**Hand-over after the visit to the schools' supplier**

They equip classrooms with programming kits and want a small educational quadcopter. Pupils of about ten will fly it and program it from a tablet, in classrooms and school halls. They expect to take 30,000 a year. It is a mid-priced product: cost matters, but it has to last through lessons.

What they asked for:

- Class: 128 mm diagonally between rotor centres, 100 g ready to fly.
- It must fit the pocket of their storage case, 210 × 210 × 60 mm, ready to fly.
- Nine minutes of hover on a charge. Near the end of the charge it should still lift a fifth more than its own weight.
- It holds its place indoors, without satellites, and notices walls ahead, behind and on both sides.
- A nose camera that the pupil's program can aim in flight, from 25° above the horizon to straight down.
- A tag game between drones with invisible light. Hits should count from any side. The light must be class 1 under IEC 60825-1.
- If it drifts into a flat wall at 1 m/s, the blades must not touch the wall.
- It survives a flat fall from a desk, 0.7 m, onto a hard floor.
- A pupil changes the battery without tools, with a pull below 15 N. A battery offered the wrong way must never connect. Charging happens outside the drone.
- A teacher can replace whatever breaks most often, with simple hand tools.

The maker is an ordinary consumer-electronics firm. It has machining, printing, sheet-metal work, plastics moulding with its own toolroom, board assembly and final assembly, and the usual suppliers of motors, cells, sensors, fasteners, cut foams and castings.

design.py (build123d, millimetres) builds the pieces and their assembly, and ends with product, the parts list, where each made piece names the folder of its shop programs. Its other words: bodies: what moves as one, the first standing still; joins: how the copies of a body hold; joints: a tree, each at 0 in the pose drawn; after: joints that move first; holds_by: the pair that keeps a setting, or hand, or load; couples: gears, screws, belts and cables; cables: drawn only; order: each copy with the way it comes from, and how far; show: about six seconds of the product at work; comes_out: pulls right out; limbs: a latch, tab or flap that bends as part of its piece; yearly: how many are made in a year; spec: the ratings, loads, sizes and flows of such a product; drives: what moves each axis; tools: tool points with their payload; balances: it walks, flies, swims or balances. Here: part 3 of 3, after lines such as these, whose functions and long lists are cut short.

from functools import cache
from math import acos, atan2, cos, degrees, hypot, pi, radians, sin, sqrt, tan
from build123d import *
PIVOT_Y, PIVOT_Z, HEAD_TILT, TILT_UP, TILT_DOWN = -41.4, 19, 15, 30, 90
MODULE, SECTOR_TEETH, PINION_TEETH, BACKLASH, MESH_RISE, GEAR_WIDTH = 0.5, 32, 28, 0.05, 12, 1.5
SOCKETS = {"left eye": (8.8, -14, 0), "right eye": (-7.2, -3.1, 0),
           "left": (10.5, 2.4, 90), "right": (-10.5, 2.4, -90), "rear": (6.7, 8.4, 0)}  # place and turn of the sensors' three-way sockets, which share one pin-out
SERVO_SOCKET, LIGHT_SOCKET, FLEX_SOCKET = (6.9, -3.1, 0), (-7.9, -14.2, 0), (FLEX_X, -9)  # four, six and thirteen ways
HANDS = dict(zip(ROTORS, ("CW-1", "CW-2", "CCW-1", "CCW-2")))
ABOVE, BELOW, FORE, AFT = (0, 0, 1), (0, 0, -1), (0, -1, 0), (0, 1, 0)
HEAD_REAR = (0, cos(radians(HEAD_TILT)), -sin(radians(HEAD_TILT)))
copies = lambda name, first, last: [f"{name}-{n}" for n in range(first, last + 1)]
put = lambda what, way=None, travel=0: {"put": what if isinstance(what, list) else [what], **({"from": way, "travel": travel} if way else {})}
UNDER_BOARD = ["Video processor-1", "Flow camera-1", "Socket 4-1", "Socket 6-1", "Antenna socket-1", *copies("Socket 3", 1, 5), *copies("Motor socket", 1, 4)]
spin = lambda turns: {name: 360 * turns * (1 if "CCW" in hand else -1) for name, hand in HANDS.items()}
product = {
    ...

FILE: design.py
    "order": [
        put("Frame-1"),
        put([*copies("Infrared board", 1, 5), "Barometer foam-1"], BELOW, 22),
        put(copies("Baffle", 1, 2), FORE, 9), put("Baffle-3", (1, 0, 0), 4), put("Baffle-4", (-1, 0, 0), 4), put("Baffle-5", AFT, 4), put(copies("Eye window", 1, 2), FORE, 6),
        *(put([f"Motor can {hand}", f"Motor rotor {hand}"], ABOVE, 12) for hand in HANDS.values()),
        put(copies("Foot", 1, 4), BELOW, 6),
        {"group": "nose", "steps": [
            put("Head front-1"), put(["Camera-1", "Laser-1"], HEAD_REAR, 14), put("Head back-1", HEAD_REAR, 8), put("Screw-1", HEAD_REAR, 10),
            put("Pinion-1", (0, cos(radians(MESH_RISE)), sin(radians(MESH_RISE))), 5), put(["Servo case-1", "Servo output-1"], (1, 0, 0), 6), put("Screw-14", (-1, 0, 0), 6)]},
        put("@nose", BELOW, 24), put("Servo retainer-1", BELOW, 6), put(copies("Screw", 2, 3), BELOW, 8),
        {"group": "can", "steps": [put("Shield can-1"), put("Thermal pad-1", ABOVE, 4), put("Thermal pad-2", BELOW, 4)]},
        {"group": "main board", "steps": [
            put("Main board-1"), put(UNDER_BOARD, BELOW, 6), put("@can", BELOW, 5),
            put("Blade plug-1", ABOVE, 4), put(["Switch case-1", "Switch plunger-1"], ABOVE, 4)]},
        put("@main board", BELOW, 18), put("Button-1", BELOW, 6), put(copies("Screw", 4, 5), BELOW, 10),
        put(copies("Motor plug", 1, 4), BELOW, 6),
        *({"put": [plug], "path": [[2.4 * sin(radians(turn)), -2.4 * cos(radians(turn)), 0], [0, 0, -6]]} for plug, (_, _, turn) in zip(["Plug 4-1", *copies("Plug 3", 1, 5)], [SERVO_SOCKET, *SOCKETS.values()])),
        put("Heat spreader-1", BELOW, 6), put(copies("Screw", 6, 7), BELOW, 10),
        # The light's lead is plugged into the canopy first, passed down through the deck, and plugged into the main board while the belly is still off
        {"group": "light", "steps": [put("Light board-1"), put(["Socket 6-2", "Diffuser-1", "Hit board-1"], ABOVE, 4), put("Plug 6-2", FORE, 4)]},
        {"group": "canopy", "steps": [put("Canopy-1"), put("Rear window-1", BELOW, 20), put("@light", BELOW, 20), put(copies("Screw", 12, 13), BELOW, 12)]},
        put("@canopy", ABOVE, 10), {"put": ["Plug 6-1"], "path": [[0, -2.4, 0], [0, 0, -6]]},
        {"group": "belly", "steps": [put("Belly shell-1"), put("Antenna-1", ABOVE, 10)]},
        put("Antenna plug-1", BELOW, 6), put("@belly", BELOW, 12), put(copies("Screw", 8, 11), BELOW, 10),
        {"group": "protection", "steps": [put("Protection board-1"), put("Blade socket-1", FORE, 4)]},
        {"group": "battery", "steps": [put("Battery tray-1"), put("Cell-1", ABOVE, 12), put("@protection", ABOVE, 12), put("Battery lid-1", ABOVE, 4)]},
        put("@battery", AFT, 60),
        put(copies("Guard", 1, 4), ABOVE, 36),
        put([f"Propeller {hand}" for hand in HANDS.values()], ABOVE, 8),
    ],
    "show": [
        {"light": True, "seconds": 0.4},
        {"move": {**spin(1), "tilt": HEAD_TILT - TILT_UP}, "seconds": 1.2, "steady": True},
        {"move": {**spin(5), "tilt": HEAD_TILT + TILT_DOWN}, "seconds": 2.4, "steady": True},
        {"move": {**spin(9), "tilt": 0}, "seconds": 2.2, "steady": True},
    ],
    "spec": {"size": [184.6, 189.3, 51.4], "grams": 100, "volts": 3.8, "watts": 26, "run_hours": 0.15},
}
